A young company sells assembly equipment to small electronics and lamp makers. Its customers bond and pot parts with thick two-part epoxy, now weighed and stirred by hand, and lose batches to bad mixing. It needs a two-part glue dispensing machine: a three-axis gantry on a wheeled cabinet that also holds the glue supply. The first machines must go to users soon and be serviceable there with parts from stock.

The glue supplier stocks 10 and 20 litre pails and will fill smaller ones to order. One operator loads work standing, changes pails and wipes up spills with solvent. Spare mixers and hand tools, up to 10 kg, stay on the machine. The head must not fall when power fails, and nobody may reach moving parts of the glue supply.

The maker is a sheet-metal and machining shop. It can support one simple dedicated tool for this product, and its press brake cannot fold deep, narrow channels.

| Need | Target or limit |
|---|---|
| Volume | 60 machines a year |
| Work area and vertical movement | 300 x 300 mm, 100 mm |
| Load on table; user's fittings on head | 10 kg; 1.8 kg |
| Speed, level and vertical | 600 and 200 mm/s |
| Repeatability | 0.1 mm |
| Output, 1:1 by volume, 1.2 g/cm³ | 1 to 10 g/s |
| Viscosity | 100 Pa·s at 1 g/s, 10 Pa·s at 10 g/s |
| Ratio fault | alarm at 5 % |
| Running time per filling at 1 g/s | at least 3 h |
| Loading height | at most 1,100 mm |
| Floor space with hoses, doors shut | 1,350 x 900 mm |
| Doorway to pass | 900 x 2,000 mm |
| Dry mass | at most 250 kg |
| Supply | 220 V, 1.5 kW; air at 6 bar |
| Mixer | disposable, bell mouth, 138 mm long, 7/8-14 UNF |
| Monitor mount | VESA 75 |

The designer's answer:

**What governs the design**

Three needs pull against each other: a low table, a large glue supply under it, and a narrow cabinet. The hard load cases are a jammed nozzle, 60 bar of glue pressure, and a full table at 600 mm/s.

**Fitting the glue under the table**

1. *Pail.* Three hours at 1 g/s is 10.8 kg, or 4.5 litres of each part. I choose a 6 litre pail, 240 mm across and 155 high, filled to order. Ten litres at that diameter would be 221 mm deep. The 66 mm of extra stroke counts twice, in barrel and rod, and lifts the raised ram from 491 to 623 mm above the floor plate. The drawer's underside is at 538.

2. *Two rams, one behind the other.* Each base is 420 mm wide, so two side by side need 840 in a 602 mm bay. Front to back they fit, 310 apart. The price is a rear door for pail B. Two 40 mm cylinders pull each follower down with 2 x 633 N, which is 0.28 bar on the glue. An air-driven pump on the follower lifts the paste out. Keepers hold the rim against the 1.5 kN return stroke.

3. *Cabinet.* It is 960 x 680 mm with its worktop at 800. The right-hand bay holds pumps below and electrics above, parted by a shelf. Stainless 304 stands up to solvent without paint. The ram bases are powder coated steel, which will wear where the pails slide; they must be made of 304, which isn't in the model yet. On uneven ground two diagonal castors can carry nearly all of 250 kg dry and 36 kg of contents: 143 kg each, of their 150, if the weight lies midway. Some 25 mm off centre uses up that margin, so the centre of mass has to be worked out before release, or stronger castors fitted.

**Keeping the ratio**

4. *Metering.* Gear pumps run without end; piston meters would interrupt a long bead to refill. Gears of 24 teeth, module 1 and 16 mm width give 2π x 24 x 16 = 2.4 cm³ a turn. Two pumps give 1 to 10 g/s at 10 to 105 rpm. At 60 bar each needs 2.4 cm³ x 6 MPa / 2π = 2.3 N m, plus friction. A 400 W servo through a 10:1 reducer gives 10. The drip tray starts 46 mm behind the end of the pumps' glands, so an acetal cup stands under each gland.

5. *Flow meters on the head.* At the pumps they would miss a leaking hose. Beside the valve they see what arrives, at the cost of 1.5 kg on the Z axis.

6. *Valve.* One 30 mm piston moves two 5 mm rods, so both parts open together. It pushes with 424 N at 6 bar; glue at 60 bar pushes back with 2 x 118 N. Retraction draws glue back from the nozzle. A and B stay apart up to the mixer, so only the mixer is thrown away. Its union nut holds the mixer on a 16.4 mm cone against 60 bar, 1.27 kN. At worst that bends the nut's 2.5 mm floor to about 60 MPa; 6061-T6 yields at 276. Wetted blocks are 304, rods are hardened 420, and the rod seals on the glue side are spring-energised PTFE.

**Moving the work and the nozzle**

7. *Moving table, fixed bridge.* A moving bridge would carry over 6 kg of beam and columns, plus the head and its hoses. The table moves in Y, the carriage in X. Two arms set the table 90 mm ahead of its saddle, so its middle is under the nozzle at mid-stroke.

8. *X and Y drives.* Belts and 20-tooth pulleys give 60 mm a turn, so 600 mm/s needs 600 rpm. A 10 mm lead screw would need 3,600, where a stepper has little torque left. The motor gives 0.57 N m there, or 60 N. The loaded table, about 11.5 kg, takes 35 N at 3 m/s², which leaves 25 N for friction.

9. *Z drive.* A ball screw of 10 mm lead turns at 1,200 rpm for 200 mm/s and gives 160 N against about 56 N of weight. The 0.5 N m brake sits on the screw itself, so the head holds even if the belt breaks: 2π x 0.5 / 0.01 = 314 N.

10. *Jammed nozzle.* Z can push 450 N near standstill. The nozzle is about 90 mm ahead of the middle of the 30 x 15 mm slide, so the slide sees 40 N m and about 40 MPa beside a rail-screw hole, or 120 of the same 276 with a notch factor of 3. Each X block takes about 0.8 kN of its 2.55: 450 N x 155 mm / 44 mm, shared by two.

11. *Beam.* The one dedicated tool is an extrusion die for the 6063 beam. It gives a closed box for motor and cables, rail ledges, and lips that shield the rails, for 32 m a year. A milled bar could not have a closed inside for the cables.

**Hoses, wires and safety**

12. Two glue hoses arch from the left side over the head. At 100 Pa·s and 1 g/s, the longer one, about 2.8 m of 7 mm bore, costs 20 bar. Motor leads climb inside the left column to the beam.

13. Door switches cut the rams' air supply. Both stop buttons drop the drive contactors and vent the feed air. Relief valves at 60 bar return glue to their own pump's inlet.

**Making**

- Cabinet: laser-cut and folded 304, sawn tube, TIG-welded.
- Robot covers: 2 and 1.5 mm DC01, powder coated. The coating has yet to be tried with the users' solvent. The deep Z cover gets one side welded on, as the brake cannot fold it.
- Axis plates: milled or laser-cut 6061, anodised, with dowels where position matters.
- Followers, hinge bushes, robot feet, keeper posts and gland cups: turned.
- Bought: rails, ball screw, belts, motors, pumps, cylinders, meters, controls, castors and drawer slides.

**Assembly and service**

- Press in the clinch nuts, weld the cabinet, fit castors, panel controls and the wired electrical plate.
- Build the pump sets on the bench, pass them in through the rear hatch and set a cup under each gland.
- Build the robot base with Y axis and table, then columns, beam, Z unit and head. The deck slides on from the front.
- Bolt the robot down, add top frame, monitor and flow-screen case, slide in each feed unit and hang its door, then fit the drawer.
- Route hoses, prime, and calibrate by weight.
- Pumps, electrics and console backs are reached through three screwed hatches.

**Check against the brief**

- Work area: met. Both axes travel 306 mm for the 300 needed, and work 300 wide passes between columns 536 apart. The flow-screen case stands on the console top: on the deck it would meet the work, and the nozzle would cover only 300 wide x 210 deep, or 230 x 300. The flow display stays beside the work, at the cost of 0.4 m more meter lead.
- Vertical movement: met, 104 mm between buffers. With a mixer fitted the tip stops 10 mm above the table, so flat work needs a raised fixture.
- Loads and speeds: to be tested. By calculation the full table has 25 N left for friction at 600 mm/s.
- Repeatability: to be tested. A microstep is 0.019 mm in X and Y, but no axis has an encoder, so a lost step shows only at homing.
- Output: the metering pumps cover 1 to 10 g/s; to be tested with feed pumps, hoses and mixer.
- Viscosity: to be tested; the mixer's pressure loss decides it.
- Ratio alarm: to be tested; the meters are class 0.5.
- Running time: met, 3.9 h with 2 mm left in each pail. Stock pails do not fit, so users depend on filling to order.
- Loading height: met, 988 mm.
- Floor space: met, about 1,200 x 810 mm with castors swung out and the mains cord hanging behind.
- Doorway: met, about 810 x 1,788 mm.
- Mass: estimated at 205 kg; to be weighed.
- Volume: not shown; the shop's hours for 60 machines a year have to be worked out.
- Parts from stock: not shown. Belts, seals and pumps are bought, but valve rods and buffers are made in the shop; a list of spares with delivery times must be drawn up.
- Supply: met. Two pumps at 10 N m and 105 rpm take 220 W, and the 24 V supplies give up to 320 W: 0.7 kW at 80 % efficiency. Air is at 6 bar.
- Mixer and monitor mounts: met, a 7/8-14 UNF nose for the bell mouth and VESA holes 75 x 75 mm apart.
- Storage: met, a drawer for 10 kg on slides rated for 25. A hard pull takes it right out of its slides.
- Head held at power failure: met, 314 N of brake against about 56 N. Reach into the pail rams: **missed**. An open door cuts their air supply, but the drawer, pulled right out or merely open, leaves an unswitched way to the front ram, and a ram valve in its middle position keeps air in the cylinders. A screwed-in sheet under and behind the drawer must close that way, and stops must keep the drawer in its slides. The sheet must go in through the drawer's opening, once rams and doors are in, and yet shut the gaps of 20 and 35 mm outside the slide carriers. Opening a door must vent both ends of the cylinders while rod locks hold a raised follower. The sheet's shape, the stops and the room for the locks under the sheet have to be worked out.
- Other weak spot: the moving table has no guard and needs a risk assessment. An interlocked guard round the robot must stop the axes before a hand gets to table or nozzle; what it costs in loading, floor space and doorway has to be worked out.

The model below still lacks these changes and must not be released without them.

design.py (build123d, millimetres) builds the pieces and their assembly, and ends with product, the parts list, where each made piece names the folder of its shop programs. Part 1 of 5:

FILE: design.py
"""Two-part glue dispensing machine: a three-axis gantry on a cabinet that holds the pail rams and metering pumps."""
import math

from build123d import *


CLEAR = {3: 3.4, 4: 4.5, 5: 5.5, 6: 6.6, 8: 9}  # ISO 273 clearance holes
SINK = {3: 6.5, 4: 8, 5: 10, 6: 11}  # counterbores for ISO 4762 heads
CLINCH = {3: 4.2, 4: 5.4, 6: 8.7}  # holes for self-clinching nuts
G18, G14, G38 = 9.73, 13.16, 16.66  # ISO 228 pipe threads G1/8, G1/4, G3/8
STUD_L, PORT_L = {G18: 8, G14: 12, G38: 12}, {G18: 9.5, G14: 14, G38: 14}  # ISO 1179 studs, and the full thread of their ports
MIXER_THREAD = 22.23  # 7/8-14 UNF, the thread for bell-mouth static mixers
TIGHT, SLIP = {3: 2.98, 4: 3.98, 6: 5.98}, {3: 3.03, 4: 4.03}  # reamed holes for ISO 2338 dowels
PITCH = {3: 0.5, 4: 0.7, 5: 0.8, 6: 1, 8: 1.25, 12: 1.25, 16: 1.5, 22: 1.5, 30: 1.5, G18: 0.907, G14: 1.337, G38: 1.337, MIXER_THREAD: 1.814}
WAYS = {"+x": Rot(0, 90, 0), "-x": Rot(0, -90, 0), "+y": Rot(-90, 0, 0), "-y": Rot(90, 0, 0), "+z": Rot(0, 0, 0), "-z": Rot(180, 0, 0)}
HERE, FLIP = Location(), Rot(180, 0, 0)


def on(way, level, points=((0, 0),)):
    """Places on the face that looks along way, at that level; points give the other two coordinates."""
    k = "xyz".index(way[1])
    return [Pos(*p[:k], level, *p[k:]) * WAYS[way] for p in points]


def grid(a, b, u=0, v=0):
    """Two or four points, a by b apart, about (u, v)."""
    return [(u + i, v + j) for i in sorted({-a / 2, a / 2}) for j in sorted({-b / 2, b / 2})]


def row(pitch, count, u=0, v=0):
    return [(u + pitch * (k - (count - 1) / 2), v) for k in range(count)]


def ring(d, angles, u=0, v=0):
    return [(u + d / 2 * math.cos(math.radians(a)), v + d / 2 * math.sin(math.radians(a))) for a in angles]


def each(frames, places):
    return [frame * place for frame in frames for place in places]


def lift(places, h):
    return each(places, [Pos(0, 0, h)])


# Cabinet; heights count from the top of its floor plate
WIDTH, DEPTH, SKIN = 960, 680, 1.5
CASTOR_H, CASTOR_D, CASTOR_W, CASTOR_TRAIL, CASTOR_PLATE = 100, 75, 32, 30, 3
CASTOR_HOLES = grid(80, 60)
CASTOR_SPOTS = grid(WIDTH - 116, DEPTH - 92, WIDTH / 2, DEPTH / 2)
CASTOR_SWIVELS = [42, -90, 52, -90]
PAD = (106, 86, 8)
SILL_W, SILL_H, SILL_WALL, FLOOR_T = 40, 25, 3, 3
FLOOR = CASTOR_H + PAD[2] + SILL_H + FLOOR_T
CAB = Pos(0, 0, FLOOR)
TOP_H, BAY = 664, 602
RIGHT_W, RIGHT_X = WIDTH - BAY - 2 * SKIN, (WIDTH + BAY) / 2
LIP_H, CONSOLE_H, SLOPE_BACK = 694, 836, 105
CONSOLE_SLOPE = Pos(0, 0, LIP_H) * Rot(math.degrees(math.atan2(CONSOLE_H - LIP_H, SLOPE_BACK)), 0, 0)
SCREEN, SCREEN_CUT, SCREEN_AT = (200, 146), (192, 138), (-46, 92)
SCREEN_STRAP = row(75, 2)
CONSOLE_GAUGE, CONSOLE_STOP, CONSOLE_START = (106, 142), (106, 82), (106, 36)
BUTTON_HOLE, GAUGE_HOLE, BIG_GAUGE_HOLE, KNOB_HOLE, TOGGLE_HOLE, GLAND_HOLE = 22.5, 40, 61, 30.5, 12.3, 16.3
OPEN_X, OPEN_W, DOOR_H, DRAWER_Z, DRAWER_H, GAP = 294, 538, 497, 581, 112, 3
POST, POST_WALL = 20, 1.5
POST_X = OPEN_X - SKIN - POST / 2
ANGLE, ANGLE_WALL = 20, 3
BEARER = (40, 20, 2)
DOOR_T, PIVOT_X, PIVOT_D, DOOR_SWING = 20, 256, 9, 105
BUSH_BORE, BUSH_NECK, BUSH_L = 6.2, 6, 7.5
LOCK_AT, LOCK_CUT, LOCK_SPINDLE = (-221, 242), (28, 124), 42
STAY_X, STAY_YS, STAY_BIGHT = 136, (11, 33), 95  # wire-rope stay from door to floor
DOOR_STOP_X, DOOR_STOP_L = -235, 40
DOOR_SWITCH, DOOR_SWITCH_HOLES, DOOR_SWITCH_Y = (36, 13, 13.5), row(22, 2), 12  # switch and magnet alike
DOORS = [CAB * Pos(OPEN_X, 0, 0), CAB * Pos(OPEN_X, DEPTH, 0) * Rot(0, 0, 180)]  # the rear door serves pail B
CARRIER_T, SLIDE_T, SLIDE_L, SLIDE_Y, DRAWER_TRAVEL = 4, 12.7, 300, 172, 220
CARRIER_X = POST_X - POST / 2 - CARRIER_T
DRAWER = (2 * (CARRIER_X - SLIDE_T), 330, 86)
SLIDE_HOLES, RUNNER_HOLES = row(224, 2), row(170, 2)
PULL_CUT, PULL_UP = (60, 28), 17
WELL, WELL_X, WELL_Z = (312, 195, 60), 770, 549.5
BIG_GAUGES, SMALL_GAUGES, KNOBS, TOGGLES = grid(0, 94, -106, -8), grid(0, 96, 12, -9), grid(0, 98, 111, -10), grid(96, 0, 12, -21)
BIG_GAUGE_SCREWS = ring(71, (90, 210, 330))
SHELF_Z, SHELF_HOLES = 334, [(120, -200), (0, 290)]
HATCH, HATCH_ZS, HATCH_LAP = (306, 260), (160, 600), 17
HIGH_HATCH = (306, 400)
SIDE_HATCH, SIDE_HATCH_AT = (306, 340), (250, 610)  # opens the backs of console and gauge well
ISLAND, ISLAND_AT, ISLAND_HOLES = (70, 100, 45), (-110, 230), grid(0, 70)  # air valves under the shelf
INLETS, ISOLATOR_AT = [(700, 366), (860, 312)], (890, 363)  # mains, air and main switch
FAN_AT, FAN_HOLES = (0, 130), grid(71.5, 71.5)
PLATE, PLATE_Y, PLATE_HOLES = (298, 384, 4), 449, grid(270, 360)
DIN_L, DIN_Z, DIN_HOLES = 294, 100, row(240, 2)
SERVO_DRIVES, COMPUTER_AT, DRIVE_HOLES = [(25, -75), (95, -75)], (-80, -75), grid(0, 160)
EARTHS = [(600, 400), (140, 455), (100, 480), (150, 14)]  # studs on partition, base pan, deck and socket strip
HOSE_HOLE, WIRE_HOLE, BEAM_HOLE = 40, 25, 16
SIDE_HOSES, PARTITION_HOSES = (560, 524), [(340, 200), (440, 280), (340, 264), (648, 744)]

# Pail rams
RAM_BASE, RAM_HOLES, RAM_SPAN = (420, 280, 12), grid(268, 240), 360
RAMS = [CAB * Pos(OPEN_X, 185, RAM_BASE[2]), CAB * Pos(OPEN_X, DEPTH - 185, RAM_BASE[2]) * Rot(0, 0, 180)]
RAM_STROKE, RAM_OUT, BARREL_L, BARREL_HOLES = 160, 100, 265, grid(38, 38)  # ISO 15552, bore 40
CROSSHEAD, CROSSHEAD_Z, FEED_HOLES = (410, 70, 15), BARREL_L + 30 + RAM_OUT, grid(44, 44)
PAIL_D, PAIL_H, PAIL_RIM, LOCATOR_D, LOCATOR_H = 240, 155, 256, 30, 25  # a squat pail, filled to order: the ram for a taller one has no room under the drawer
KEEPER, KEEPER_LAP, KEEPER_POST_D, KEEPER_THREAD, KEEPER_Z = (152, 116, 6), 4.5, 20, 16, PAIL_H + 1
KEEPER_HOLES, KEEPERS = grid(0, 90, (PAIL_RIM + KEEPER_POST_D) / 2 + 2), [HERE, Rot(0, 0, 180)]
LOCATORS = ring(PAIL_D + 3 + LOCATOR_D, (50, 130))
FOLLOWER_D, FOLLOWER_T, FOLLOWER_Z, INTAKE, VENT_Y = PAIL_D - 2, 24, 3 + RAM_OUT, 30, -85
WIPER_ROOT, WIPER_CORD, WIPER_GROOVE = 228.4, 7, 9.5
FEED_L, FEED_OUTLET_Z = CROSSHEAD_Z - FOLLOWER_Z - FOLLOWER_T, PAIL_H - 10  # the hose stays over the rim of an empty pail

# Metering pumps, about the middle of the bracket on the shaft's axis
PUMP_H, BRACKET_W, BRACKET_L, BRACKET_T, PUMP_PILOT = 80, 80, 130, 5, 40
PUMPS = [CAB * Pos(x, 400, PUMP_H) for x in (700, 870)]
FLANGE_HOLES, BRACKET_HOLES = ring(52, (45, 135, 225, 315)), grid(58, 50)
GEAR_TEETH, GEAR_MODULE, GEAR_W, CASING_W, CASING_T = 24, 1, 16, 70, 30  # 2.4 cc a turn
GEAR_PITCH = GEAR_TEETH * GEAR_MODULE
PORT = (BRACKET_L / 2 + CASING_T / 2, -GEAR_PITCH / 2)
OUTLET, NIPPLE_HEX, OUTLET_HOSE, OUTLET_GAUGE = (40, 90, 40), 8, -20, 20
RELIEF_OUT, RETURN_IN = (-26, 0, 32), (0, 28, 18)  # ends of the tube from a relief valve back to its pump's inlet
DRIP_TRAY, DRIP_Y = (297, 160, 14), 555
GLAND_CUP, GLAND_CUP_Y = (45, 18, 2), 30  # diameter, height and wall; it stands between the bracket's screws

# Robot base; from the middle of its lower front edge
FOOT_D, FOOT_H, FOOT_THREAD, FEET = 44, 35, 16, grid(444, 440, 0, 264)
ROBOT = CAB * Pos(292, 96, TOP_H + FOOT_H)
BASE_W, BASE_L, BASE_H, SHEET, SIDE_T = 536, 529, 110, 2, 10
STRIP_H, BROW_H, BROW_BACK = 28, 67, 39
BROW = Pos(0, BROW_BACK / 2, (BROW_H + BASE_H) / 2) * Rot(math.degrees(math.atan2(BASE_H - BROW_H, BROW_BACK)), 0, 0)
BROW_GAUGE, BROW_KNOB, BROW_START, BROW_STOP = (-199, 0), (-126, 0), (32, -2), (196, 0)
ROCKER_X, ROCKER_CUT, TEACH_X, TEACH_CUT, TEACH_HOLES, SOCKET_XS = 192, (28, 20), -161, (19, 10), row(25, 2), (-196, -229)
SIDE_X = (BASE_W - SIDE_T) / 2
PAN_HOLES = [(x, y) for x in (-SIDE_X, SIDE_X) for y in (30, 264, 498)]
DECK_HOLES, STRIP_HOLES = grid(2 * SIDE_X, 440, 0, 285), grid(2 * SIDE_X, 0)
STRIP_FLANGE, STRIP_FLANGE_HOLES = 20, row(150, 4, 0, 12.5)
CROSS_BAR, CROSS_YS, CROSS_END_HOLES = (BASE_W - 2 * SIDE_T, 15, 30), (116, 424), grid(0, 16)
SUPPLY_AT, SUPPLY_HOLES = (135, 290), grid(50, 150)
DRIVERS, DRIVER_HOLES = [(-150, y) for y in (175, 305, 435)], grid(0, 112)
BOARD, BOARD_AT, BOARD_HOLES, BOARD_LIFT = (110, 90, 1.6), (0, 200), grid(100, 80), 10
REAR_MAINS, REAR_LINK, REAR_WIRES, REAR_VENTS = (190, 32), (130, 58), (-215, 45), row(14, 10, 0, 55)
BOX, BOX_AT, BOX_HOLES, BOX_SCREWS = (136, 70, 196), (700, 300), grid(96, 0, 0, 45), grid(0, 140, 58, 98)  # on the console top, clear of the work; BOX_AT counts from the cabinet's corner
FLOW_SCREEN, FLOW_CUT, FLOW_Z, FLOW_BUTTONS = (128, 102), (119, 93), 140, grid(78, 0, 0, 64)

# Belt stages X and Y: x along the travel, z up from the rail seat
TRAVEL, Y_PARKED, X_PARKED, SEAT_T = 306, -67, -150, 8  # 300 of work, and 3 of overrun to each buffer
BLOCK_H, BLOCK_L, BLOCK_SPAN = 16, 42, 64
CARRIAGE_L, CARRIAGE_T = BLOCK_SPAN + BLOCK_L, 8
RAIL_L, SHOULDER = TRAVEL + CARRIAGE_L + 12, 1  # 6 of rail to spare at each end, where a crash at full speed takes 4
Y_RAIL_W, Y_RAIL_HOLES, Y_BLOCK_HOLES, Y_BLOCK_SINK = 15, row(40, 11), grid(20, 25), 3.5  # miniature rail 15
X_RAIL_W, X_RAIL_HOLES, X_BLOCK_HOLES, X_BLOCK_SINK = 9, row(20, 21), grid(16, 15), 2.5  # miniature rail 9, long blocks
X_BLOCK_H, LEDGE_Y = 10, 15
LEDGE_H = BLOCK_H - X_BLOCK_H
BUFFER_T, STOP = 8, (12, 20, BLOCK_H + CARRIAGE_T)
STOP_HOLES = grid(0, 9, BUFFER_T + STOP[0] / 2)
BELT_PITCH, BELT_W, BELT_BACK, BELT_LAND, PULLEY_TEETH, PULLEY_W, BELT_H = 3, 9, 1.3, 0.38, 20, 12.6, 8  # HTD 3M
TOOTH_D = 1.7
BELT_R = PULLEY_TEETH * BELT_PITCH / (2 * math.pi) - BELT_LAND
MOTOR_HOLES, MOTOR_PILOT, MOTOR_FLANGE = grid(47.14, 47.14), 38.2, 5  # NEMA 23
IDLER_TOP, TENSIONER = 12, (-18, 8, 16, 10)
CLAMP, CLAMP_BACK, CLAMP_HOLES, CLAMP_Y = (20, 13, 14), 4, row(10, 2, 0, -5.5), BELT_R + BELT_BACK / 2
CLAMP_SLIT, CLAMP_FLOOR = BELT_BACK - 0.1, BELT_H + BELT_W / 2 - BLOCK_H
CLAMP_TEETH, CLAMP_TOOTH_D = row(BELT_PITCH, 6, 0, -0.9), TOOTH_D + 0.2
FLAG_L, FLAG_H, FLAG_HOLES, HOME_X, HOME_HOLES = 20, 9.5, grid(10, 0, 0, 7), -161, row(6, 2, 10)
RISER, RISER_HOLES = (80, 10, 23), row(68, 2)
ARM_TAIL, ARM_DOWELS = 13, row(40, 2)
Y_RAILS, Y_BELT, Y_PULLEYS, Y_FLAG, Y_RISERS = (-38, 38), 7, 375, (0, -12), 136
X_RAILS, X_BELT, X_PULLEYS, X_FLAG, X_RISERS = (-22, 22), 0, 477, (-43, 0), 90
BED_Y, BED_Z, BED = 281, 96, (456, 136)
Y_STAGE = ROBOT * Pos(0, BED_Y, BED_Z) * Rot(0, 0, 90)
CROSS_Z = BED_Z - SEAT_T - CROSS_BAR[2] / 2
BED_SCREW_SPAN = 120
TABLE, TABLE_HOLES = (140, 190, 10), [(x, y) for x in (-55, 0, 55) for y in (-80, -40, 0, 40, 80)]  # work of 300 x 300 passes between the columns
Y_COVER, Y_COVER_Y, COVER_POST, DECK_SLOT = (116, 484, 12), 283, (108, 10, 22.5), (112, 53)  # the slot's width, and where it starts
COVER_POST_SPAN, COVER_POST_HOLES = Y_COVER[1] - COVER_POST[1], row(80, 2)

# Bridge
COLUMN_T, COLUMN_W, COLUMN_Y, COLUMN_H = 15, 90, 324, 544
COLUMN_HOLES, COLUMN_DOWELS = grid(70, 72, 47, 54), [(30, 18), (30, 90)]
BEAM_H, BEAM_DEEP, BEAM_WALL, BEAM_BACK, BEAM_LIP = 76, 56, 9, 5, (4.5, 14)
BEAM_Y, BEAM_Z = COLUMN_W - BEAM_DEEP, COLUMN_H - BEAM_H / 2
BEAM_END_HOLES, BEAM_DOWELS = grid(BEAM_H - BEAM_WALL, 42, 0, -BEAM_DEEP / 2), [((BEAM_H - BEAM_WALL) / 2, -BEAM_DEEP / 2), (-10, -SEAT_T / 2)]
X_STAGE = ROBOT * Pos(0, COLUMN_Y + BEAM_Y, SHEET + BEAM_Z) * Rot(90, 0, 0)
CHANNEL_Y, CHANNEL, CHANNEL_Z, CHANNEL_WINDOW = 63, (22, 500, 10), 283, (22, 50, 58)  # cable way
CHANNEL_LID, CHANNEL_LID_Z, CHANNEL_LID_HOLES = (44, 356), 288, grid(33, 320)
X_COVER_H, X_CREASE, X_COVER_HOLES = 30, 12, grid(BASE_W - 10, 20, 0, -8)
CONDUIT_AT, BEAM_WIRES, HOSE_CLIP = (-162, -39), (170, 0), (44, 253)
BAR, BAR_WALL, LEG_T, LEG_LAP, LEG_RISE, LEG_HOLES = 30, 2, 8, 70, 119, grid(0, 40, 0, 35)
MONITOR, VESA, VESA_Z, MOUNT_T = (426, 226, 40), grid(75, 75), 145, 5  # VESA 75
MOUNT_HOLES = row(58, 2, 0, 17)

# Z unit; from the front of its back plate, at the beam's height
BACK_T, Z_WIDE, Z_TRAVEL, Z_LEAD = 10, 81, 104, 10  # 100 of work, and 2 of overrun to each buffer
Z_UNIT = Pos((X_STAGE * Pos(X_PARKED, 0, BLOCK_H + CARRIAGE_T + RISER[2] + BACK_T)).position)
Z_TOP, Z_BOTTOM, Z_BUFFER = (100, 116), (-60, -44), (26, 13, 3)
THRUST_SEAT, FOOT_SEAT = 22, 15
SCREW_Y, Z_MOTOR_Y, Z_TEETH, Z_PULLEY_Z, MOTOR_PLATE_T = -50, 40, 20, 123, 5
NUT_Z, NUT_FLANGE, NUT_L, NUT_D, NUT_HOLES = 63, 10, 34, 24, ring(32, (30, 150, 210, 330))
Z_BLOCKS, Z_BLOCK_H, Z_BLOCK_HOLES, Z_RAIL_L, Z_RAIL_Z, Z_RAIL_HOLES = (-85.5, -26.5), 13, grid(15, 20), 198, -4, row(25, 8)  # miniature rail 12
SLIDE_FRONT, Z_FLAG = -28, (27, 73)
UPRIGHT = Rot(90, 0, 90)
Z_HOME = Pos(Z_FLAG[0], 0, Z_FLAG[1] + 8) * UPRIGHT
Z_TOP_HOLES, Z_BOTTOM_HOLES = row(16, 3, 0, sum(Z_TOP) / 2), grid(44, 0, 0, Z_BOTTOM[1] - 5)
Z_TOP_DOWELS, Z_BOTTOM_DOWELS = row(52, 2, 0, sum(Z_TOP) / 2), row(44, 2, 0, Z_BOTTOM[0] + 3.5)  # they set the screw's bearings in line
NUT_BRACKET_HOLES, HOOD_POSTS, HOOD_POST_H = grid(28, 0, 0, 86), grid(48, 44, 0, -39), 20
HOOD_Z = Z_TOP[1] + MOTOR_PLATE_T + HOOD_POST_H
Z_FRONT, Z_SEAM, Z_SKIRT, HOOD_BACK, HOOD_DROP, Z_COVER_HOLES, CONDUIT_DROP = -75, -45, -50, 81, 60, grid(0, 80, BACK_T / 2, 22), 16
VALVE_PLATE_Y, VALVE_PLATE_T, VALVE_PLATE_HOLES, VALVE_PLATE_DOWELS = -88, 8, row(52, 2), row(34, 2)
TOOL_BLOCK, TOOL_Z, TOOL_HOLES, TOOL_DOWELS = (70, SLIDE_FRONT - VALVE_PLATE_Y - VALVE_PLATE_T, 25), -103, grid(0, 12), row(20, 2)
TOOL_MIDDLE = TOOL_Z - TOOL_BLOCK[2] / 2

# Dispensing valve
VALVE_W, VALVE_UP, ROD_D, ROD_SPOTS, VALVE_STROKE = 44, 12, 5, row(16, 2), 5
VALVE = Z_UNIT * Pos(0, VALVE_PLATE_Y - VALVE_W / 2, TOOL_Z + VALVE_UP)
TABLE_AHEAD = round(Y_STAGE.position.Y - VALVE.position.Y)  # of its saddle, so that its middle is under the nozzle at mid-stroke
MANIFOLD_T, SEAL_PLATE_T, FLUID_T, SEPARATOR_T, CYLINDER_T, CAP_T = 13, 6, 20, 19, 31, 8
FLUID_Z = MANIFOLD_T + SEAL_PLATE_T
SEPARATOR_Z = FLUID_Z + FLUID_T
CYLINDER_Z = SEPARATOR_Z + SEPARATOR_T
CAP_Z = CYLINDER_Z + CYLINDER_T
TIE_HOLES, STACK_DOWELS, OUTLET_SPOTS = grid(34, 34), grid(0, 34), row(10, 2)
VALVE_MOUNT, VALVE_DOWELS = [(-8, 13.5), (8, 5.5)], [(-10, 4.5), (10, 14.5)]  # in the back of the separation block
NOSE_D, NOSE_L, NOSE_CONE, NOSE_TAPER, NOSE_RELIEF = 15, 18, 7, 0.2, (19.5, 3.15)
RETAINER_FLATS, RETAINER_L, RETAINER_FLOOR, RETAINER_THREAD = 27, 25, 2.5, 14
BELL_D, BELL_L, MIXER_D, MIXER_L, JACKET_D, JACKET_END = 20.2, 10, 9, 138, 14, 123
ROD_GLAND, FACE_GROOVE, CAP_GROOVE = (7.4, 1.8), (10, 14.2, 1.15), (33, 37.2, 1.15)
LIP_SEAL, LIP_FLANGE = (8, 2.5), (9.5, 0.5)
PISTON_BORE, PISTON_T, PISTON_Z, PISTON_GROOVE, AIR_FLOOR = 30, 10, CYLINDER_Z + 16, (26.6, 2.65), 6
PISTON_BOSS_D, PISTON_BOSS_H = 12, 4  # with the stroke screw backed out it meets the cap, so the rods stay in their seals
STROKE_SCREW, STROKE_SCREW_L, CAP_PORT = (0, -3), 16, (0, 10)
ROD_L, ROD_THREAD, ROD_RELIEF, NECK_D, NECK = 56, 6, (2.3, 1.3), 3, (3.5, 17)
METER_D, METER_FLAT, METERS, METER_HOLES, METER_DROP = 64, 30, row(156, 2, 0, 77), row(28, 2), 18
SOLENOID_AT, SOLENOID_HOLES = (33, 72), grid(0, 20, 0, -14)


# Features, used inside BuildPart
def block(x0, x1, y0, y1, z0, z1, mode=Mode.ADD):
    with Locations(((x0 + x1) / 2, (y0 + y1) / 2, (z0 + z1) / 2)):
        Box(abs(x1 - x0), abs(y1 - y0), abs(z1 - z0), mode=mode)


def slab(w, h, z0, z1, mode=Mode.ADD):
    block(-w / 2, w / 2, -h / 2, h / 2, z0, z1, mode)


def boss(places, d, h):
    with Locations(*places):
        Cylinder(d / 2, h, align=(Align.CENTER, Align.CENTER, Align.MIN))


def drill(places, d, depth):
    with Locations(*places):
        Cylinder(d / 2, depth, align=(Align.CENTER, Align.CENTER, Align.MAX), mode=Mode.SUBTRACT)


def tap_drill(d):
    core = d - PITCH[d]
    return round(core, 1) if core < 13 else round(4 * core) / 4


def tap(places, d, depth):
    """A blind thread, with its core hole two pitches deeper."""
    drill(places, d, depth)
    drill(places, tap_drill(d), depth + 2 * PITCH[d])


def counterbore(places, size, sink, depth):
    drill(places, CLEAR[size], depth)
    drill(places, SINK[size], sink)


def lead_in(places, d):
    """A mouth of 30 degrees, 1 deep."""
    with Locations(*places):
        Cone(d / 2, d / 2 + math.tan(math.radians(30)), 1, align=(Align.CENTER, Align.CENTER, Align.MAX), mode=Mode.SUBTRACT)


def prism(places, w, h, r, height, mode=Mode.ADD):
    with BuildSketch(*places) as outline:
        SlotOverall(max(w, h), min(w, h), rotation=90 * (h > w)) if 2 * r == min(w, h) else RectangleRounded(w, h, r)
    for face in outline.sketch.faces():
        extrude(face, amount=height, dir=Plane(places[0]).z_dir, mode=mode)


def pocket(places, w, h, r, depth):
    prism(places, w, h, r, -depth, Mode.SUBTRACT)


def hexagon(place, flats, height, mode=Mode.ADD):
    with BuildSketch(place) as outline:
        RegularPolygon(flats / 2, 6, major_radius=False)
    extrude(outline.sketch, amount=height, dir=Plane(place).z_dir, mode=mode)


def turned(*profile, mode=Mode.ADD):
    """Revolves (diameter, z) corners about z."""
    with BuildSketch(Plane.XZ) as half:
        Polygon(*[(d / 2, z) for d, z in profile], align=None)
    revolve(half.sketch, Axis.Z, mode=mode)


def rounded(*corners):
    """An outline through (x, y) or (x, y, radius) corners."""
    with BuildSketch() as outline:
        Polygon(*[c[:2] for c in corners], align=None)
        for corner in corners:
            if len(corner) == 3:
                fillet(outline.vertices().sort_by_distance((*corner[:2], 0))[0], corner[2])
    return outline.sketch


def folded(t, *line):
    """The section of a sheet that lies to the left of the line; inside radii equal its thickness."""
    points = [Vector(p) for p in line]
    normals = [(b - a).normalized().rotate(Axis.Z, 90) for a, b in zip(points, points[1:])]
    near, far = [], []
    for p, m, n in zip(points, normals[:1] + normals, normals + normals[-1:]):
        q, turn = p + (m + n) * (t / (1 + m.dot(n))), m.cross(n).Z
        near.append((p.X, p.Y, 2 * t if turn > 0 else t) if turn else (p.X, p.Y))
        far.append((q.X, q.Y, t if turn > 0 else 2 * t) if turn else (q.X, q.Y))
    return rounded(*near, *far[::-1])


def tray(w, h, depth, t=SKIN):
    """A sheet on z = 0 with four flanges folded up."""
    with BuildPart() as sheet:
        for plane, across, along in ((Plane.XZ, w, h), (Plane.YZ, h, w)):
            with BuildSketch(plane):
                add(folded(t, (-across / 2, depth), (-across / 2, 0), (across / 2, 0), (across / 2, depth)))
            extrude(amount=along / 2 - 2 * t, both=True)
    return sheet.part


def box_tube(length, w, h, wall):
    with BuildPart() as tube:
        with BuildSketch(Plane.YZ):
            RectangleRounded(w, h, 1.5 * wall)
            RectangleRounded(w - 2 * wall, h - 2 * wall, 0.5 * wall, mode=Mode.SUBTRACT)
        extrude(amount=length / 2, both=True)
    return tube.part


def angle_bar(length, leg=ANGLE):
    block(-length / 2, length / 2, 0, leg, 0, ANGLE_WALL)
    block(-length / 2, length / 2, 0, ANGLE_WALL, 0, leg)


# Cabinet
def mitred_sill(length):
    with BuildPart() as sill:
        add(box_tube(length, SILL_W, SILL_H, SILL_WALL))
        with BuildSketch():
            Trapezoid(length, SILL_W, 45)
        extrude(amount=SILL_H, both=True, mode=Mode.INTERSECT)
    return sill.part


def make_long_sill():
    with BuildPart() as sill:
        add(mitred_sill(WIDTH))
        pivots = [(x, (DOOR_T - SILL_W) / 2) for x in (OPEN_X + PIVOT_X - WIDTH / 2, WIDTH / 2 - OPEN_X + PIVOT_X)]
        drill(on("+z", SILL_H / 2, pivots), 6, SILL_WALL)
    return sill.part


def make_side_sill():
    return mitred_sill(DEPTH)


def make_cross_sill():
    return box_tube(DEPTH - 2 * SILL_W, SILL_W, SILL_H, SILL_WALL)


def make_castor_pad():
    with BuildPart() as pad:
        prism([HERE], *PAD[:2], 6, PAD[2])
        drill(on("-z", 0, CASTOR_HOLES), 8, PAD[2])
    return pad.part


def make_floor():
    with BuildPart() as floor:
        block(0, WIDTH, 0, DEPTH, -FLOOR_T, 0)
        seats = each(RAMS, on("+z", 0, RAM_HOLES)) + each(PUMPS, on("+z", 0, BRACKET_HOLES))
        drill(on("+z", 0, [(s.position.X, s.position.Y) for s in seats]), CLINCH[6], FLOOR_T)
        drill(on("+z", 0, [(OPEN_X + PIVOT_X, DOOR_T / 2), (OPEN_X - PIVOT_X, DEPTH - DOOR_T / 2)]), 6, FLOOR_T)  # tapped through floor and sill after welding
    return floor.part


def make_post():
    return box_tube(TOP_H - SKIN - POST, POST, POST, POST_WALL)


def make_top_rail():
    return box_tube(BAY - 2 * SKIN, POST, POST, POST_WALL)


def make_bearer():
    w, h, wall = BEARER
    with BuildPart() as bearer:
        slab(DEPTH - 2 * (SKIN + POST), w, 0, h)
        slab(DEPTH, w - 2 * wall, wall, h, Mode.SUBTRACT)
        drill(on("-z", 0, [(ROBOT.position.Y + y - DEPTH / 2, 0) for _, y in FEET[:2]]), CLEAR[8], wall)
    return bearer.part


def make_lintel():
    with BuildPart() as lintel:
        angle_bar(2 * POST_X - POST)
        drill(on("-z", 0, [(PIVOT_X, DOOR_T / 2 - SKIN)]), CLEAR[6], ANGLE_WALL)
    return lintel.part


def make_door_stop():
    with BuildPart() as stop:
        angle_bar(DOOR_STOP_L)
        drill(each([Pos(0, DOOR_SWITCH_Y)], on("-z", 0, DOOR_SWITCH_HOLES)), 3, ANGLE_WALL)
    return stop.part


def make_plate_rail():
    with BuildPart() as rail:
        angle_bar(RIGHT_W)
        drill(on("-y", 0, [(x, ANGLE / 2) for x, _ in PLATE_HOLES[::2]]), CLEAR[5], ANGLE_WALL)
    return rail.part


def make_slide_carrier():
    with BuildPart() as carrier:
        slab(DEPTH - 2 * SKIN - POST / 2, 50, 0, CARRIER_T)
        drill(on("-z", 0, [(SLIDE_Y - DEPTH / 2 + x, 0) for x, _ in SLIDE_HOLES]), 4, CARRIER_T)
    return carrier.part


def make_front_panel():
    """Door frame, gauge window, console slope and console top in one sheet."""
    slope = Pos(RIGHT_X, 0) * CONSOLE_SLOPE
    with BuildPart() as panel:
        with BuildSketch(Plane.YZ.offset(BAY + SKIN)):
            add(folded(SKIN, (DEPTH - SKIN, CONSOLE_H), (SLOPE_BACK, CONSOLE_H), (0, LIP_H), (0, 0)))
        extrude(amount=RIGHT_W)
        with BuildSketch(Plane.XZ):
            add(rounded((0, 0), (BAY + SKIN, 0), (BAY + SKIN, TOP_H), (0, TOP_H, 2 * SKIN)))
        extrude(amount=-SKIN)
        pocket(on("-y", 0, [(OPEN_X, 0)]), OPEN_W, 2 * DOOR_H, 1, SKIN)
        pocket(on("-y", 0, [(OPEN_X, DRAWER_Z)]), OPEN_W, DRAWER_H, 1, SKIN)
        pocket(on("-y", 0, [(WELL_X, WELL_Z)]), *WELL[:2], 1.5, SKIN)
        pocket([slope * Pos(SCREEN_AT)], *SCREEN_CUT, 1, SKIN)
        drill([slope * Pos(CONSOLE_GAUGE)], GAUGE_HOLE, SKIN)
        drill([slope * Pos(p) for p in (CONSOLE_STOP, CONSOLE_START)], BUTTON_HOLE, SKIN)
        drill(each([Pos(BOX_AT)], on("+z", CONSOLE_H, BOX_HOLES)), CLINCH[4], SKIN)
        drill(each([Pos(BOX_AT)], on("+z", CONSOLE_H, [(0, BOX_HOLES[0][1])])), WIRE_HOLE, SKIN)
    return panel.part


def make_worktop():
    """Worktop and left side in one sheet."""
    with BuildPart() as top:
        with BuildSketch(Plane.XZ.offset(-SKIN)):
            add(folded(SKIN, (BAY, TOP_H), (0, TOP_H), (0, 0)))
        extrude(amount=2 * SKIN - DEPTH)
        drill(on("+z", TOP_H, [(ROBOT.position.X + x, ROBOT.position.Y + y) for x, y in FEET]), 11, SKIN)
        drill(on("-x", 0, [SIDE_HOSES]), HOSE_HOLE, SKIN)
    return top.part


def console_wall():
    with BuildPart() as side:
        with BuildSketch(Plane.YZ):
            add(rounded((0, 0), (DEPTH, 0), (DEPTH, CONSOLE_H), (SLOPE_BACK, CONSOLE_H, 2 * SKIN), (0, LIP_H, 2 * SKIN)))
        extrude(amount=SKIN)
    return side.part


def make_partition():
    with BuildPart() as wall:
        add(console_wall())
        block(0, SKIN, 0, SKIN, 0, TOP_H, Mode.SUBTRACT)
        drill(on("-x", 0, PARTITION_HOSES), HOSE_HOLE, SKIN)
    return wall.part


def hatch_holes(size):
    return grid(size[0] + HATCH_LAP, size[1] - 40)


def make_right_side():
    with BuildPart() as side:
        add(console_wall())
        pocket(on("-x", 0, [SIDE_HATCH_AT]), *SIDE_HATCH[::-1], 3, SKIN)
        drill(each([Pos(0, *SIDE_HATCH_AT)], on("-x", 0, hatch_holes(SIDE_HATCH))), CLINCH[4], SKIN)
    return side.part


def make_rear_frame():
    with BuildPart() as frame:
        with BuildSketch(Plane.XZ):
            add(rounded((0, 0), (BAY, 0), (BAY, TOP_H), (0, TOP_H, 2 * SKIN)))
        extrude(amount=SKIN)
        pocket(on("+y", 0, [(OPEN_X, 0)]), OPEN_W, 2 * DOOR_H, 1, SKIN)
    return frame.part


def make_hatch_frame():
    with BuildPart() as frame:
        block(-RIGHT_W / 2, RIGHT_W / 2, -SKIN, 0, 0, CONSOLE_H)
        for size, z in zip((HATCH, HIGH_HATCH), HATCH_ZS):
            pocket(on("+y", 0, [(0, z)]), *size, 3, SKIN)
            drill(on("+y", 0, [(u, z + v) for u, v in hatch_holes(size)]), CLINCH[4], SKIN)
        drill(on("+y", 0, [(x - RIGHT_X, z) for x, z in INLETS]), GLAND_HOLE, SKIN)
        drill(on("+y", 0, [(ISOLATOR_AT[0] - RIGHT_X, ISOLATOR_AT[1])]), BUTTON_HOLE, SKIN)
    return frame.part


def service_panel(size):
    with BuildPart() as panel:
        prism([HERE], size[0] + 2 * HATCH_LAP, size[1] + HATCH_LAP, 4, SKIN)
        drill(on("-z", 0, hatch_holes(size)), CLEAR[5], SKIN)
        pocket(on("-z", 0, row(16, 12, 0, 60 - size[1] / 2)), 5, 60, 2.5, SKIN)
    return panel.part


def make_pump_hatch():
    return service_panel(HATCH)


def make_console_hatch():
    return service_panel(SIDE_HATCH)


def make_control_hatch():
    with BuildPart() as panel:
        add(service_panel(HIGH_HATCH))
        pocket(on("-z", 0, row(9, 7, *FAN_AT)), 5, 60, 2.5, SKIN)
        drill(each([Pos(FAN_AT)], on("-z", 0, FAN_HOLES)), CLEAR[4], SKIN)
    return panel.part


def make_gauge_well():
    with BuildPart() as well:
        add(tray(WELL[0] + 2 * SKIN, WELL[1] + 2 * SKIN, WELL[2]))
        for spots, d in ((BIG_GAUGES, BIG_GAUGE_HOLE), (SMALL_GAUGES, GAUGE_HOLE), (KNOBS, KNOB_HOLE), (TOGGLES, TOGGLE_HOLE)):
            drill(on("-z", 0, spots), d, SKIN)
        drill(each(on("+z", 0, BIG_GAUGES), on("-z", 0, BIG_GAUGE_SCREWS)), CLINCH[3], SKIN)
    return well.part


def make_shelf():
    with BuildPart() as shelf:
        with BuildSketch(Plane.XZ):
            add(folded(SKIN, (RIGHT_W / 2, -18), (RIGHT_W / 2, 0), (-RIGHT_W / 2, 0), (-RIGHT_W / 2, -18)))
        extrude(amount=DEPTH / 2 - 2 * SKIN, both=True)
        drill(on("+z", 0, SHELF_HOLES), HOSE_HOLE, SKIN)
        drill(each([Pos(ISLAND_AT)], on("+z", 0, ISLAND_HOLES)), CLEAR[4], SKIN)
    return shelf.part


def make_door():
    with BuildPart() as door:
        add(tray(OPEN_W - 2 * GAP, DOOR_H - 2 * GAP, DOOR_T))
        pocket(on("-z", 0, [(LOCK_AT[0], DOOR_H / 2 - LOCK_AT[1])]), *LOCK_CUT, 1, SKIN)
        for way, side in (("+y", 1), ("-y", -1)):
            drill(on(way, side * (DOOR_H / 2 - GAP), [(PIVOT_X, DOOR_T / 2)]), PIVOT_D + 0.3, SKIN)
        drill(on("+y", DOOR_H / 2 - GAP, [(DOOR_STOP_X + x, DOOR_SWITCH_Y) for x, _ in DOOR_SWITCH_HOLES]), CLEAR[3], SKIN)
    return door.part


def make_hinge_bush():
    """The door turns on its neck, under its collar."""
    with BuildPart() as bush:
        turned((BUSH_BORE, 0), (PIVOT_D - 0.6, 0), (PIVOT_D, 0.5), (PIVOT_D, BUSH_NECK), (PIVOT_D + 4, BUSH_NECK), (PIVOT_D + 4, BUSH_L), (BUSH_BORE, BUSH_L))
    return bush.part


def make_hinge_washer():
    return washer(PIVOT_D + 0.4, 17, GAP)


def make_drawer_front():
    with BuildPart() as front:
        add(tray(OPEN_W - 2 * GAP, DRAWER_H - 2 * GAP, 15))
        pocket(on("-z", 0, [(0, -PULL_UP)]), *PULL_CUT, 1, SKIN)
    return front.part


def make_drawer_box():
    w, length, h = DRAWER
    with BuildPart() as box:
        add(tray(*DRAWER))
        pocket(on("-y", -length / 2, [(0, h)]), PULL_CUT[0] + 20, h + 10, 3, SKIN)
        drill(on("+x", w / 2, [(SLIDE_Y - SKIN - length / 2 + y, h / 2) for y, _ in RUNNER_HOLES]), CLEAR[4], w)
    return box.part


def make_drip_tray():
    """A channel; its ends are seam-welded on."""
    length, w, h = DRIP_TRAY
    with BuildPart() as channel:
        with BuildSketch(Plane.YZ):
            add(folded(SKIN, (-w / 2, h), (-w / 2, 0), (w / 2, 0), (w / 2, h)))
        extrude(amount=length / 2, both=True)
    return channel.part


def make_tray_end():
    _, w, h = DRIP_TRAY
    with BuildPart() as end:
        with BuildSketch(Plane.YZ):
            add(rounded((-w / 2, 0, 2 * SKIN), (w / 2, 0, 2 * SKIN), (w / 2, h), (-w / 2, h)))
        extrude(amount=SKIN)
    return end.part


def make_electrical_plate():
    with BuildPart() as plate:
        prism([HERE], *PLATE[:2], 4, PLATE[2])
        drill(on("-z", 0, PLATE_HOLES), CLEAR[6], PLATE[2])
        drill(each([Pos(0, DIN_Z)], on("-z", 0, DIN_HOLES)), 4, PLATE[2])
        drill(each(on("+z", 0, [*SERVO_DRIVES, COMPUTER_AT]), on("-z", 0, DRIVE_HOLES)), 4, PLATE[2])
    return plate.part


# Feed and metering
def make_ram_base():
    t = RAM_BASE[2]
    with BuildPart() as base:
        prism([HERE], *RAM_BASE[:2], 15, -t)
        drill(on("+z", 0, RAM_HOLES), 7, t)
        drill(on("+z", 0, LOCATORS), 6, t)
        drill(on("+z", 0, row(RAM_SPAN, 2)), 36, t)
        with Locations(*each(on("+z", 0, row(RAM_SPAN, 2)), on("-z", -t, BARREL_HOLES)), *each(KEEPERS, on("-z", -t, KEEPER_HOLES))):
            CounterSinkHole(CLEAR[6] / 2, 6.75, counter_sink_angle=90)
    return base.part


def make_crosshead():
    t = CROSSHEAD[2]
    with BuildPart() as head:
        prism([HERE], *CROSSHEAD[:2], 15, t)
        drill(on("+z", t, row(RAM_SPAN, 2)), 13, t)
        drill(on("+z", t, FEED_HOLES), CLEAR[6], t)
    return head.part


def make_follower_plate():
    low, high = (FOLLOWER_T - WIPER_GROOVE) / 2, (FOLLOWER_T + WIPER_GROOVE) / 2
    with BuildPart() as plate:
        turned((INTAKE, 0), (FOLLOWER_D - 4, 0), (FOLLOWER_D, 2), (FOLLOWER_D, low), (WIPER_ROOT, low), (WIPER_ROOT, high),
               (FOLLOWER_D, high), (FOLLOWER_D, FOLLOWER_T), (INTAKE, FOLLOWER_T))
        drill(on("+z", FOLLOWER_T, [(0, VENT_Y), (0, -VENT_Y)]), G18, FOLLOWER_T)  # bleed plug and blow-off air
    return plate.part


def make_pail_locator():
    with BuildPart() as puck:
        turned((CLEAR[6], 0), (LOCATOR_D, 0), (LOCATOR_D, LOCATOR_H - 3), (LOCATOR_D - 6, LOCATOR_H), (CLEAR[6], LOCATOR_H))
    return puck.part


def make_pail_keeper():
    """The pail slides in under it; two hold the rim down against the ram's 1.5 kN."""
    reach, w, t = KEEPER
    with BuildPart() as keeper:
        with BuildSketch() as outline:
            Rectangle(reach, w, align=(Align.MIN, Align.CENTER))
            Circle(PAIL_RIM / 2 - KEEPER_LAP, mode=Mode.SUBTRACT)
            fillet(outline.vertices().filter_by(lambda v: abs(v.Y) > w / 4), 3)
        extrude(amount=t)
        drill(on("+z", t, KEEPER_HOLES), CLEAR[6], t)
    return keeper.part


def make_keeper_post():
    with BuildPart() as post:
        boss([HERE], KEEPER_POST_D, KEEPER_Z)
        tap(on("+z", KEEPER_Z) + on("-z", 0), 6, KEEPER_THREAD)
    return post.part


def make_pump_bracket():
    half = BRACKET_L / 2
    with BuildPart() as bracket:
        with BuildSketch(Plane.YZ):
            add(folded(BRACKET_T, (-half, 35), (-half, -PUMP_H), (half, -PUMP_H), (half, 35)))
        extrude(amount=BRACKET_W / 2, both=True)
        drill(on("+y", half), PUMP_PILOT + 0.4, BRACKET_L)
        drill(on("+y", half, FLANGE_HOLES), CLEAR[5], BRACKET_L)
        drill(on("-z", -PUMP_H, BRACKET_HOLES), CLEAR[6], BRACKET_T)
    return bracket.part


def make_gland_cup():
    d, h, wall = GLAND_CUP
    with BuildPart() as cup:
        turned((0, 0), (d, 0), (d, h), (d - 2 * wall, h), (d - 2 * wall, wall), (0, wall))
    return cup.part


def make_outlet_block():
    w, length, h = OUTLET
    with BuildPart() as outlet:
        Box(*OUTLET)
        drill(on("+y", length / 2), 8.5, length)
        tap(on("+y", length / 2) + on("-y", -length / 2), G14, PORT_L[G14])
        for port, thread in ((on("-x", -w / 2), G38), (on("+z", h / 2, [(0, OUTLET_HOSE)]), G14), (on("+z", h / 2, [(0, OUTLET_GAUGE)]), G18)):
            drill(port, thread, PORT_L[thread])
            drill(port, tap_drill(thread), h / 2)
    return outlet.part


# Robot base
def make_foot():
    with BuildPart() as foot:
        turned((0, 0), (FOOT_D - 2, 0), (FOOT_D, 1), (FOOT_D, FOOT_H - 1), (FOOT_D - 2, FOOT_H), (0, FOOT_H))
        tap(on("+z", FOOT_H) + on("-z", 0), 8, FOOT_THREAD)
    return foot.part


def make_base_pan():
    with BuildPart() as pan:
        with BuildSketch(Plane.YZ):
            add(folded(SHEET, (2 * SHEET, 0), (BASE_L, 0), (BASE_L, BASE_H - SHEET - 0.5)))
        extrude(amount=BASE_W / 2, both=True)
        tongue = DECK_SLOT[0] / 2 - 0.5  # fills the end of the deck's slot and carries the Y cover
        with BuildSketch(Plane.YZ):
            add(folded(SHEET, (BASE_L, BASE_H - 20), (BASE_L, BASE_H), (BASE_L - 20, BASE_H)))
        extrude(amount=tongue, both=True)
        pocket(on("+y", BASE_L, row(2 * tongue + 3, 2, 0, BASE_H)), 3, 16, 1.5, SHEET)  # bend reliefs
        drill(each([Pos(0, Y_COVER_Y + COVER_POST_SPAN / 2)], on("+z", BASE_H, COVER_POST_HOLES)), CLINCH[4], SHEET)
        drill(on("-z", 0, PAN_HOLES), CLEAR[5], SHEET)
        drill(on("-z", 0, STRIP_FLANGE_HOLES), CLINCH[4], SHEET)
        drill(on("-z", 0, FEET), CLEAR[8], SHEET)
        drill(each([Pos(SUPPLY_AT)], on("-z", 0, SUPPLY_HOLES)), CLEAR[4], SHEET)
        drill(each(on("+z", 0, DRIVERS), on("-z", 0, DRIVER_HOLES)), CLINCH[4], SHEET)
        drill(each([Pos(BOARD_AT)], on("-z", 0, BOARD_HOLES)), CLINCH[3], SHEET)
        drill(on("+y", BASE_L, [REAR_MAINS, REAR_LINK]), GLAND_HOLE, SHEET)
        drill(on("+y", BASE_L, [REAR_WIRES]), WIRE_HOLE, SHEET)
        pocket(on("+y", BASE_L, REAR_VENTS), 5, 50, 2.5, SHEET)
    return pan.part


def make_base_side():
    top, rear, half = BASE_H - SHEET, BASE_L - SHEET, SIDE_T / 2
    with BuildPart() as side:
        with BuildSketch(Plane.YZ):
            add(rounded((SHEET, SHEET), (rear - 0.5, SHEET, 4), (rear - 0.5, top), (BROW_BACK + SHEET, top, 4), (SHEET, BROW_H - SHEET, 4)))
        extrude(amount=half, both=True)
        column = [Pos(0, COLUMN_Y, SHEET)]
        drill(each(column, on("+x", half, COLUMN_HOLES)), 6, SIDE_T)
        drill(each(column, on("+x", half, COLUMN_DOWELS)), TIGHT[6], SIDE_T)
        pocket(each(column, on("+x", half, [(CHANNEL_Y, CHANNEL_WINDOW[2])])), CHANNEL_WINDOW[1], CHANNEL_WINDOW[0], 6, SIDE_T)
        drill(each([Pos(0, y, CROSS_Z) for y in CROSS_YS], on("+x", half, CROSS_END_HOLES)), CLEAR[5], SIDE_T)
        tap(on("-z", SHEET, [(0, y) for _, y in PAN_HOLES[:3]]), 5, 10)
        tap(on("+z", top, [(0, y) for _, y in DECK_HOLES[:2]]), 4, 8)
        tap(on("-y", SHEET, [(0, STRIP_H / 2)]), 4, 8)
    return side.part


def make_cross_bar():
    length, w, h = CROSS_BAR
    with BuildPart() as bar:
        Box(*CROSS_BAR)
        tap(on("+x", length / 2, CROSS_END_HOLES) + on("-x", -length / 2, CROSS_END_HOLES), 5, 12)
        tap(on("+z", h / 2, row(BED_SCREW_SPAN, 2)), 5, 14)
        drill(on("+y", w / 2, [(-Y_BELT, (h - TENSIONER[3]) / 2)]), 4, w)
    return bar.part


def make_deck():
    """Its slot is open at the rear."""
    with BuildPart() as deck:
        with BuildSketch(Plane.YZ):
            add(folded(SHEET, (BASE_L, BASE_H), (BROW_BACK, BASE_H), (0, BROW_H), (0, STRIP_H + 1)))
        extrude(amount=BASE_W / 2 - 0.3, both=True)
        pocket(on("+z", BASE_H, [(0, BASE_L)]), DECK_SLOT[0], 2 * (BASE_L - DECK_SLOT[1]), 3, SHEET)
        drill(on("+z", BASE_H, DECK_HOLES), 4.8, SHEET)
        drill(each([Pos(0, Y_COVER_Y - COVER_POST_SPAN / 2)], on("+z", BASE_H, COVER_POST_HOLES)), CLINCH[4], SHEET)
        for spot, d in ((BROW_GAUGE, GAUGE_HOLE), (BROW_KNOB, KNOB_HOLE), (BROW_START, TOGGLE_HOLE), (BROW_STOP, BUTTON_HOLE)):
            drill([BROW * Pos(spot)], d, SHEET)
    return deck.part


def make_socket_strip():
    """Its flange is screwed under the pan, and takes the pull of the plugs."""
    low = -STRIP_H / 2 - SKIN
    with BuildPart() as strip:
        with BuildSketch(Plane.YZ):
            add(folded(SKIN, (STRIP_H / 2, 0), (low, 0), (low, -STRIP_FLANGE)))
        extrude(amount=BASE_W / 2, both=True)
        drill(on("-y", low, [(x, SHEET - SKIN - y) for x, y in STRIP_FLANGE_HOLES]), CLEAR[5], SKIN)
        drill(on("+z", 0, STRIP_HOLES), 4.8, SKIN)
        pocket([Pos(ROCKER_X, 0)], *ROCKER_CUT, 0.5, SKIN)
        pocket([Pos(TEACH_X, 0)], *TEACH_CUT, 2, SKIN)
        drill(each([Pos(TEACH_X, 0)], on("+z", 0, TEACH_HOLES)), CLEAR[3], SKIN)
        drill([Pos(x, 0) for x in SOCKET_XS], TOGGLE_HOLE, SKIN)
    return strip.part


def make_flow_case():
    w, deep, h = BOX
    with BuildPart() as case:
        with BuildSketch():
            add(folded(SKIN, (-w / 2, deep), (-w / 2, 0), (w / 2, 0), (w / 2, deep)))
        extrude(amount=h - 2 * SKIN)
        with BuildSketch(Plane.YZ):
            add(folded(SKIN, (deep, h), (0, h), (0, 0)))
        extrude(amount=w / 2 - 2 * SKIN, both=True)
        pocket(on("-y", 0, [(0, FLOW_Z)]), *FLOW_CUT, 1, SKIN)
        drill(on("-y", 0, FLOW_BUTTONS), BUTTON_HOLE, SKIN)
        drill(on("+x", w / 2, BOX_SCREWS), 3.8, w)
    return case.part


def make_flow_case_back():
    half, deep, h = BOX[0] / 2 - SKIN, BOX[1], BOX[2] - SKIN - 0.5
    with BuildPart() as back:
        with BuildSketch(Plane.XY.offset(2 * SKIN)):
            add(folded(SKIN, (half, deep - 20), (half, deep), (-half, deep), (-half, deep - 20)))
        extrude(amount=h - 2 * SKIN)
        with BuildSketch(Plane.YZ):
            add(folded(SKIN, (18, 0), (deep, 0), (deep, h)))
        extrude(amount=half - 2 * SKIN, both=True)
        drill(on("+x", half, BOX_SCREWS), CLINCH[3], 2 * half)
        drill(on("-z", 0, BOX_HOLES), CLEAR[4], SKIN)
        drill(on("-z", 0, [(0, BOX_HOLES[0][1])]), WIRE_HOLE + 8, SKIN)
    return back.part


# Belt stages
def stop_places(rails):
    """The buffers' faces, at both ends of each rail."""
    return [Rot(0, 0, a) * Pos((TRAVEL + CARRIAGE_L) / 2, y) for a in (180, 0) for y in rails]


def stage_holes(rails, belt_y, pulleys, flag):
    """What a stage's seat needs for stops, motor, idler and home switch."""
    motor, switch = Pos(pulleys / 2, belt_y), Pos(flag) * Pos(HOME_X, 0)
    drill(each(stop_places(rails), on("+z", 0, STOP_HOLES)), 4, SEAT_T)
    drill([motor], MOTOR_PILOT, SEAT_T)
    drill(each([motor], on("+z", 0, MOTOR_HOLES)), 4, SEAT_T)
    pocket([Pos(-pulleys / 2, belt_y)], 12, CLEAR[5], CLEAR[5] / 2, SEAT_T)
    drill(each([switch], on("+z", 0, HOME_HOLES)), 3, SEAT_T)
    pocket([switch * Pos(25, 2)], 14, 6.5, 3.25, SEAT_T)  # the switch's lead

def make_y_bed():
    """Each rail is pushed out against a shoulder, which is cut with its seat."""
    with BuildPart() as bed:
        slab(*BED, -SEAT_T, 0)
        slab(RAIL_L, BED[1], 0, SHOULDER)
        slab(RAIL_L, 2 * Y_RAILS[1] + Y_RAIL_W, 0, SHOULDER, Mode.SUBTRACT)
        drill(each([Pos(0, y) for y in Y_RAILS], on("+z", 0, Y_RAIL_HOLES)), 3, SEAT_T)
        stage_holes(Y_RAILS, Y_BELT, Y_PULLEYS, Y_FLAG)
        drill(on("+z", SHOULDER, [p for y in CROSS_YS for p in grid(0, BED_SCREW_SPAN, y - BED_Y)]), CLEAR[5], SEAT_T + SHOULDER)
    return bed.part


def beam_section():
    """The extrusion: a closed box with two ledges for the rails, and two lips that shield them."""
    half, (lip_t, lip_h), ledge = BEAM_H / 2, BEAM_LIP, LEDGE_H + SHOULDER
    side = [(half, -BEAM_DEEP, 2), (half, lip_h, 1), (half - lip_t, lip_h, 1), (half - lip_t, ledge, 0.5), (LEDGE_Y, ledge, 0.5), (LEDGE_Y, 0, 0.5)]
    with BuildSketch() as section:
        add(rounded(*side, *[(-y, z, r) for y, z, r in side[::-1]]))
        with Locations((0, (BEAM_BACK - BEAM_DEEP - SEAT_T) / 2)):
            RectangleRounded(BEAM_H - 2 * BEAM_WALL, BEAM_DEEP - BEAM_BACK - SEAT_T, 0.6, mode=Mode.SUBTRACT)
    return section.sketch


def ledge_cuts():
    """(x, y, floor, length, width) of the rail seats with their shoulders, and of the room for the stops."""
    inner, room = BEAM_H / 2 - BEAM_LIP[0], (BASE_W - RAIL_L) / 2 + 4
    seats = [(0, side * (X_RAILS[1] + X_RAIL_W / 2 - 7), LEDGE_H, RAIL_L + 20, 14) for side in (-1, 1)]
    return seats, [(x, y, 0, room, 22) for x, y in grid(RAIL_L + 2 + room, 2 * inner - 22)]


def make_x_beam():
    with BuildPart() as beam:
        with BuildSketch(Plane.YZ):
            add(beam_section())
        extrude(amount=BASE_W / 2, both=True)
        for x, y, floor, length, w in sum(ledge_cuts(), []):
            prism([Pos(x, y, floor)], length, w, 3, BEAM_LIP[1], Mode.SUBTRACT)
        tap(each([Pos(0, y) for y in X_RAILS], on("+z", LEDGE_H, X_RAIL_HOLES)), 3, 8.5)
        stage_holes(X_RAILS, X_BELT, X_PULLEYS, X_FLAG)
        drill(on("+z", 0, X_COVER_HOLES), 3, SEAT_T)
        pocket(on("-z", -BEAM_DEEP, [(BASE_W / 2, 0)]), 2 * (BASE_W - X_PULLEYS) + 4, BEAM_H - 2 * BEAM_WALL, 6, BEAM_BACK + 1)  # the motor's way in
        drill(on("-z", -BEAM_DEEP, [BEAM_WIRES]), BEAM_HOLE, BEAM_BACK)
        drill(on("-z", -BEAM_DEEP, [BEAM_WIRES]), BEAM_HOLE + 10, BEAM_BACK - SHEET)  # leaves a wall that suits the grommet
        drill(on("+y", BEAM_H / 2, [CONDUIT_AT]), 16, BEAM_WALL)
        tap(on("+x", BASE_W / 2, BEAM_END_HOLES) + on("-x", -BASE_W / 2, BEAM_END_HOLES), 5, 12)
        drill(on("+x", BASE_W / 2, BEAM_DOWELS) + on("-x", -BASE_W / 2, BEAM_DOWELS), TIGHT[4], 10)
    return beam.part


def carriage_plate(rails, block_holes, sink, belt_y, flag, risers, dowels):
    with BuildPart() as plate:
        slab(CARRIAGE_L, risers + RISER[1], 0, CARRIAGE_T)
        blocks, seats = on("+z", CARRIAGE_T, [p for y in rails for p in row(BLOCK_SPAN, 2, 0, y)]), on("+z", CARRIAGE_T, grid(0, risers))
        counterbore(each(blocks, on("+z", 0, block_holes)), 3, sink, CARRIAGE_T)
        counterbore(each([Pos(0, belt_y + CLAMP_Y)], on("+z", CARRIAGE_T, CLAMP_HOLES)), 3, 3.5, CARRIAGE_T)
        drill(each([Pos(flag)], on("+z", CARRIAGE_T, FLAG_HOLES)), 3, CARRIAGE_T)
        drill(each(seats, on("+z", 0, RISER_HOLES)), 5, CARRIAGE_T)
        drill(each(seats, on("+z", 0, dowels)), SLIP[4], CARRIAGE_T)
    return plate.part


def make_y_saddle():
    return carriage_plate(Y_RAILS, Y_BLOCK_HOLES, Y_BLOCK_SINK, Y_BELT, Y_FLAG, Y_RISERS, ARM_DOWELS)


def make_x_saddle():
    return carriage_plate(X_RAILS, X_BLOCK_HOLES, X_BLOCK_SINK, X_BELT, X_FLAG, X_RISERS, [(0, 0)])


def make_riser():
    with BuildPart() as riser:
        slab(*RISER[:2], 0, RISER[2])
        drill(on("+z", RISER[2], RISER_HOLES), CLEAR[5], RISER[2])
        drill(on("+z", RISER[2]), TIGHT[4], RISER[2])
    return riser.part
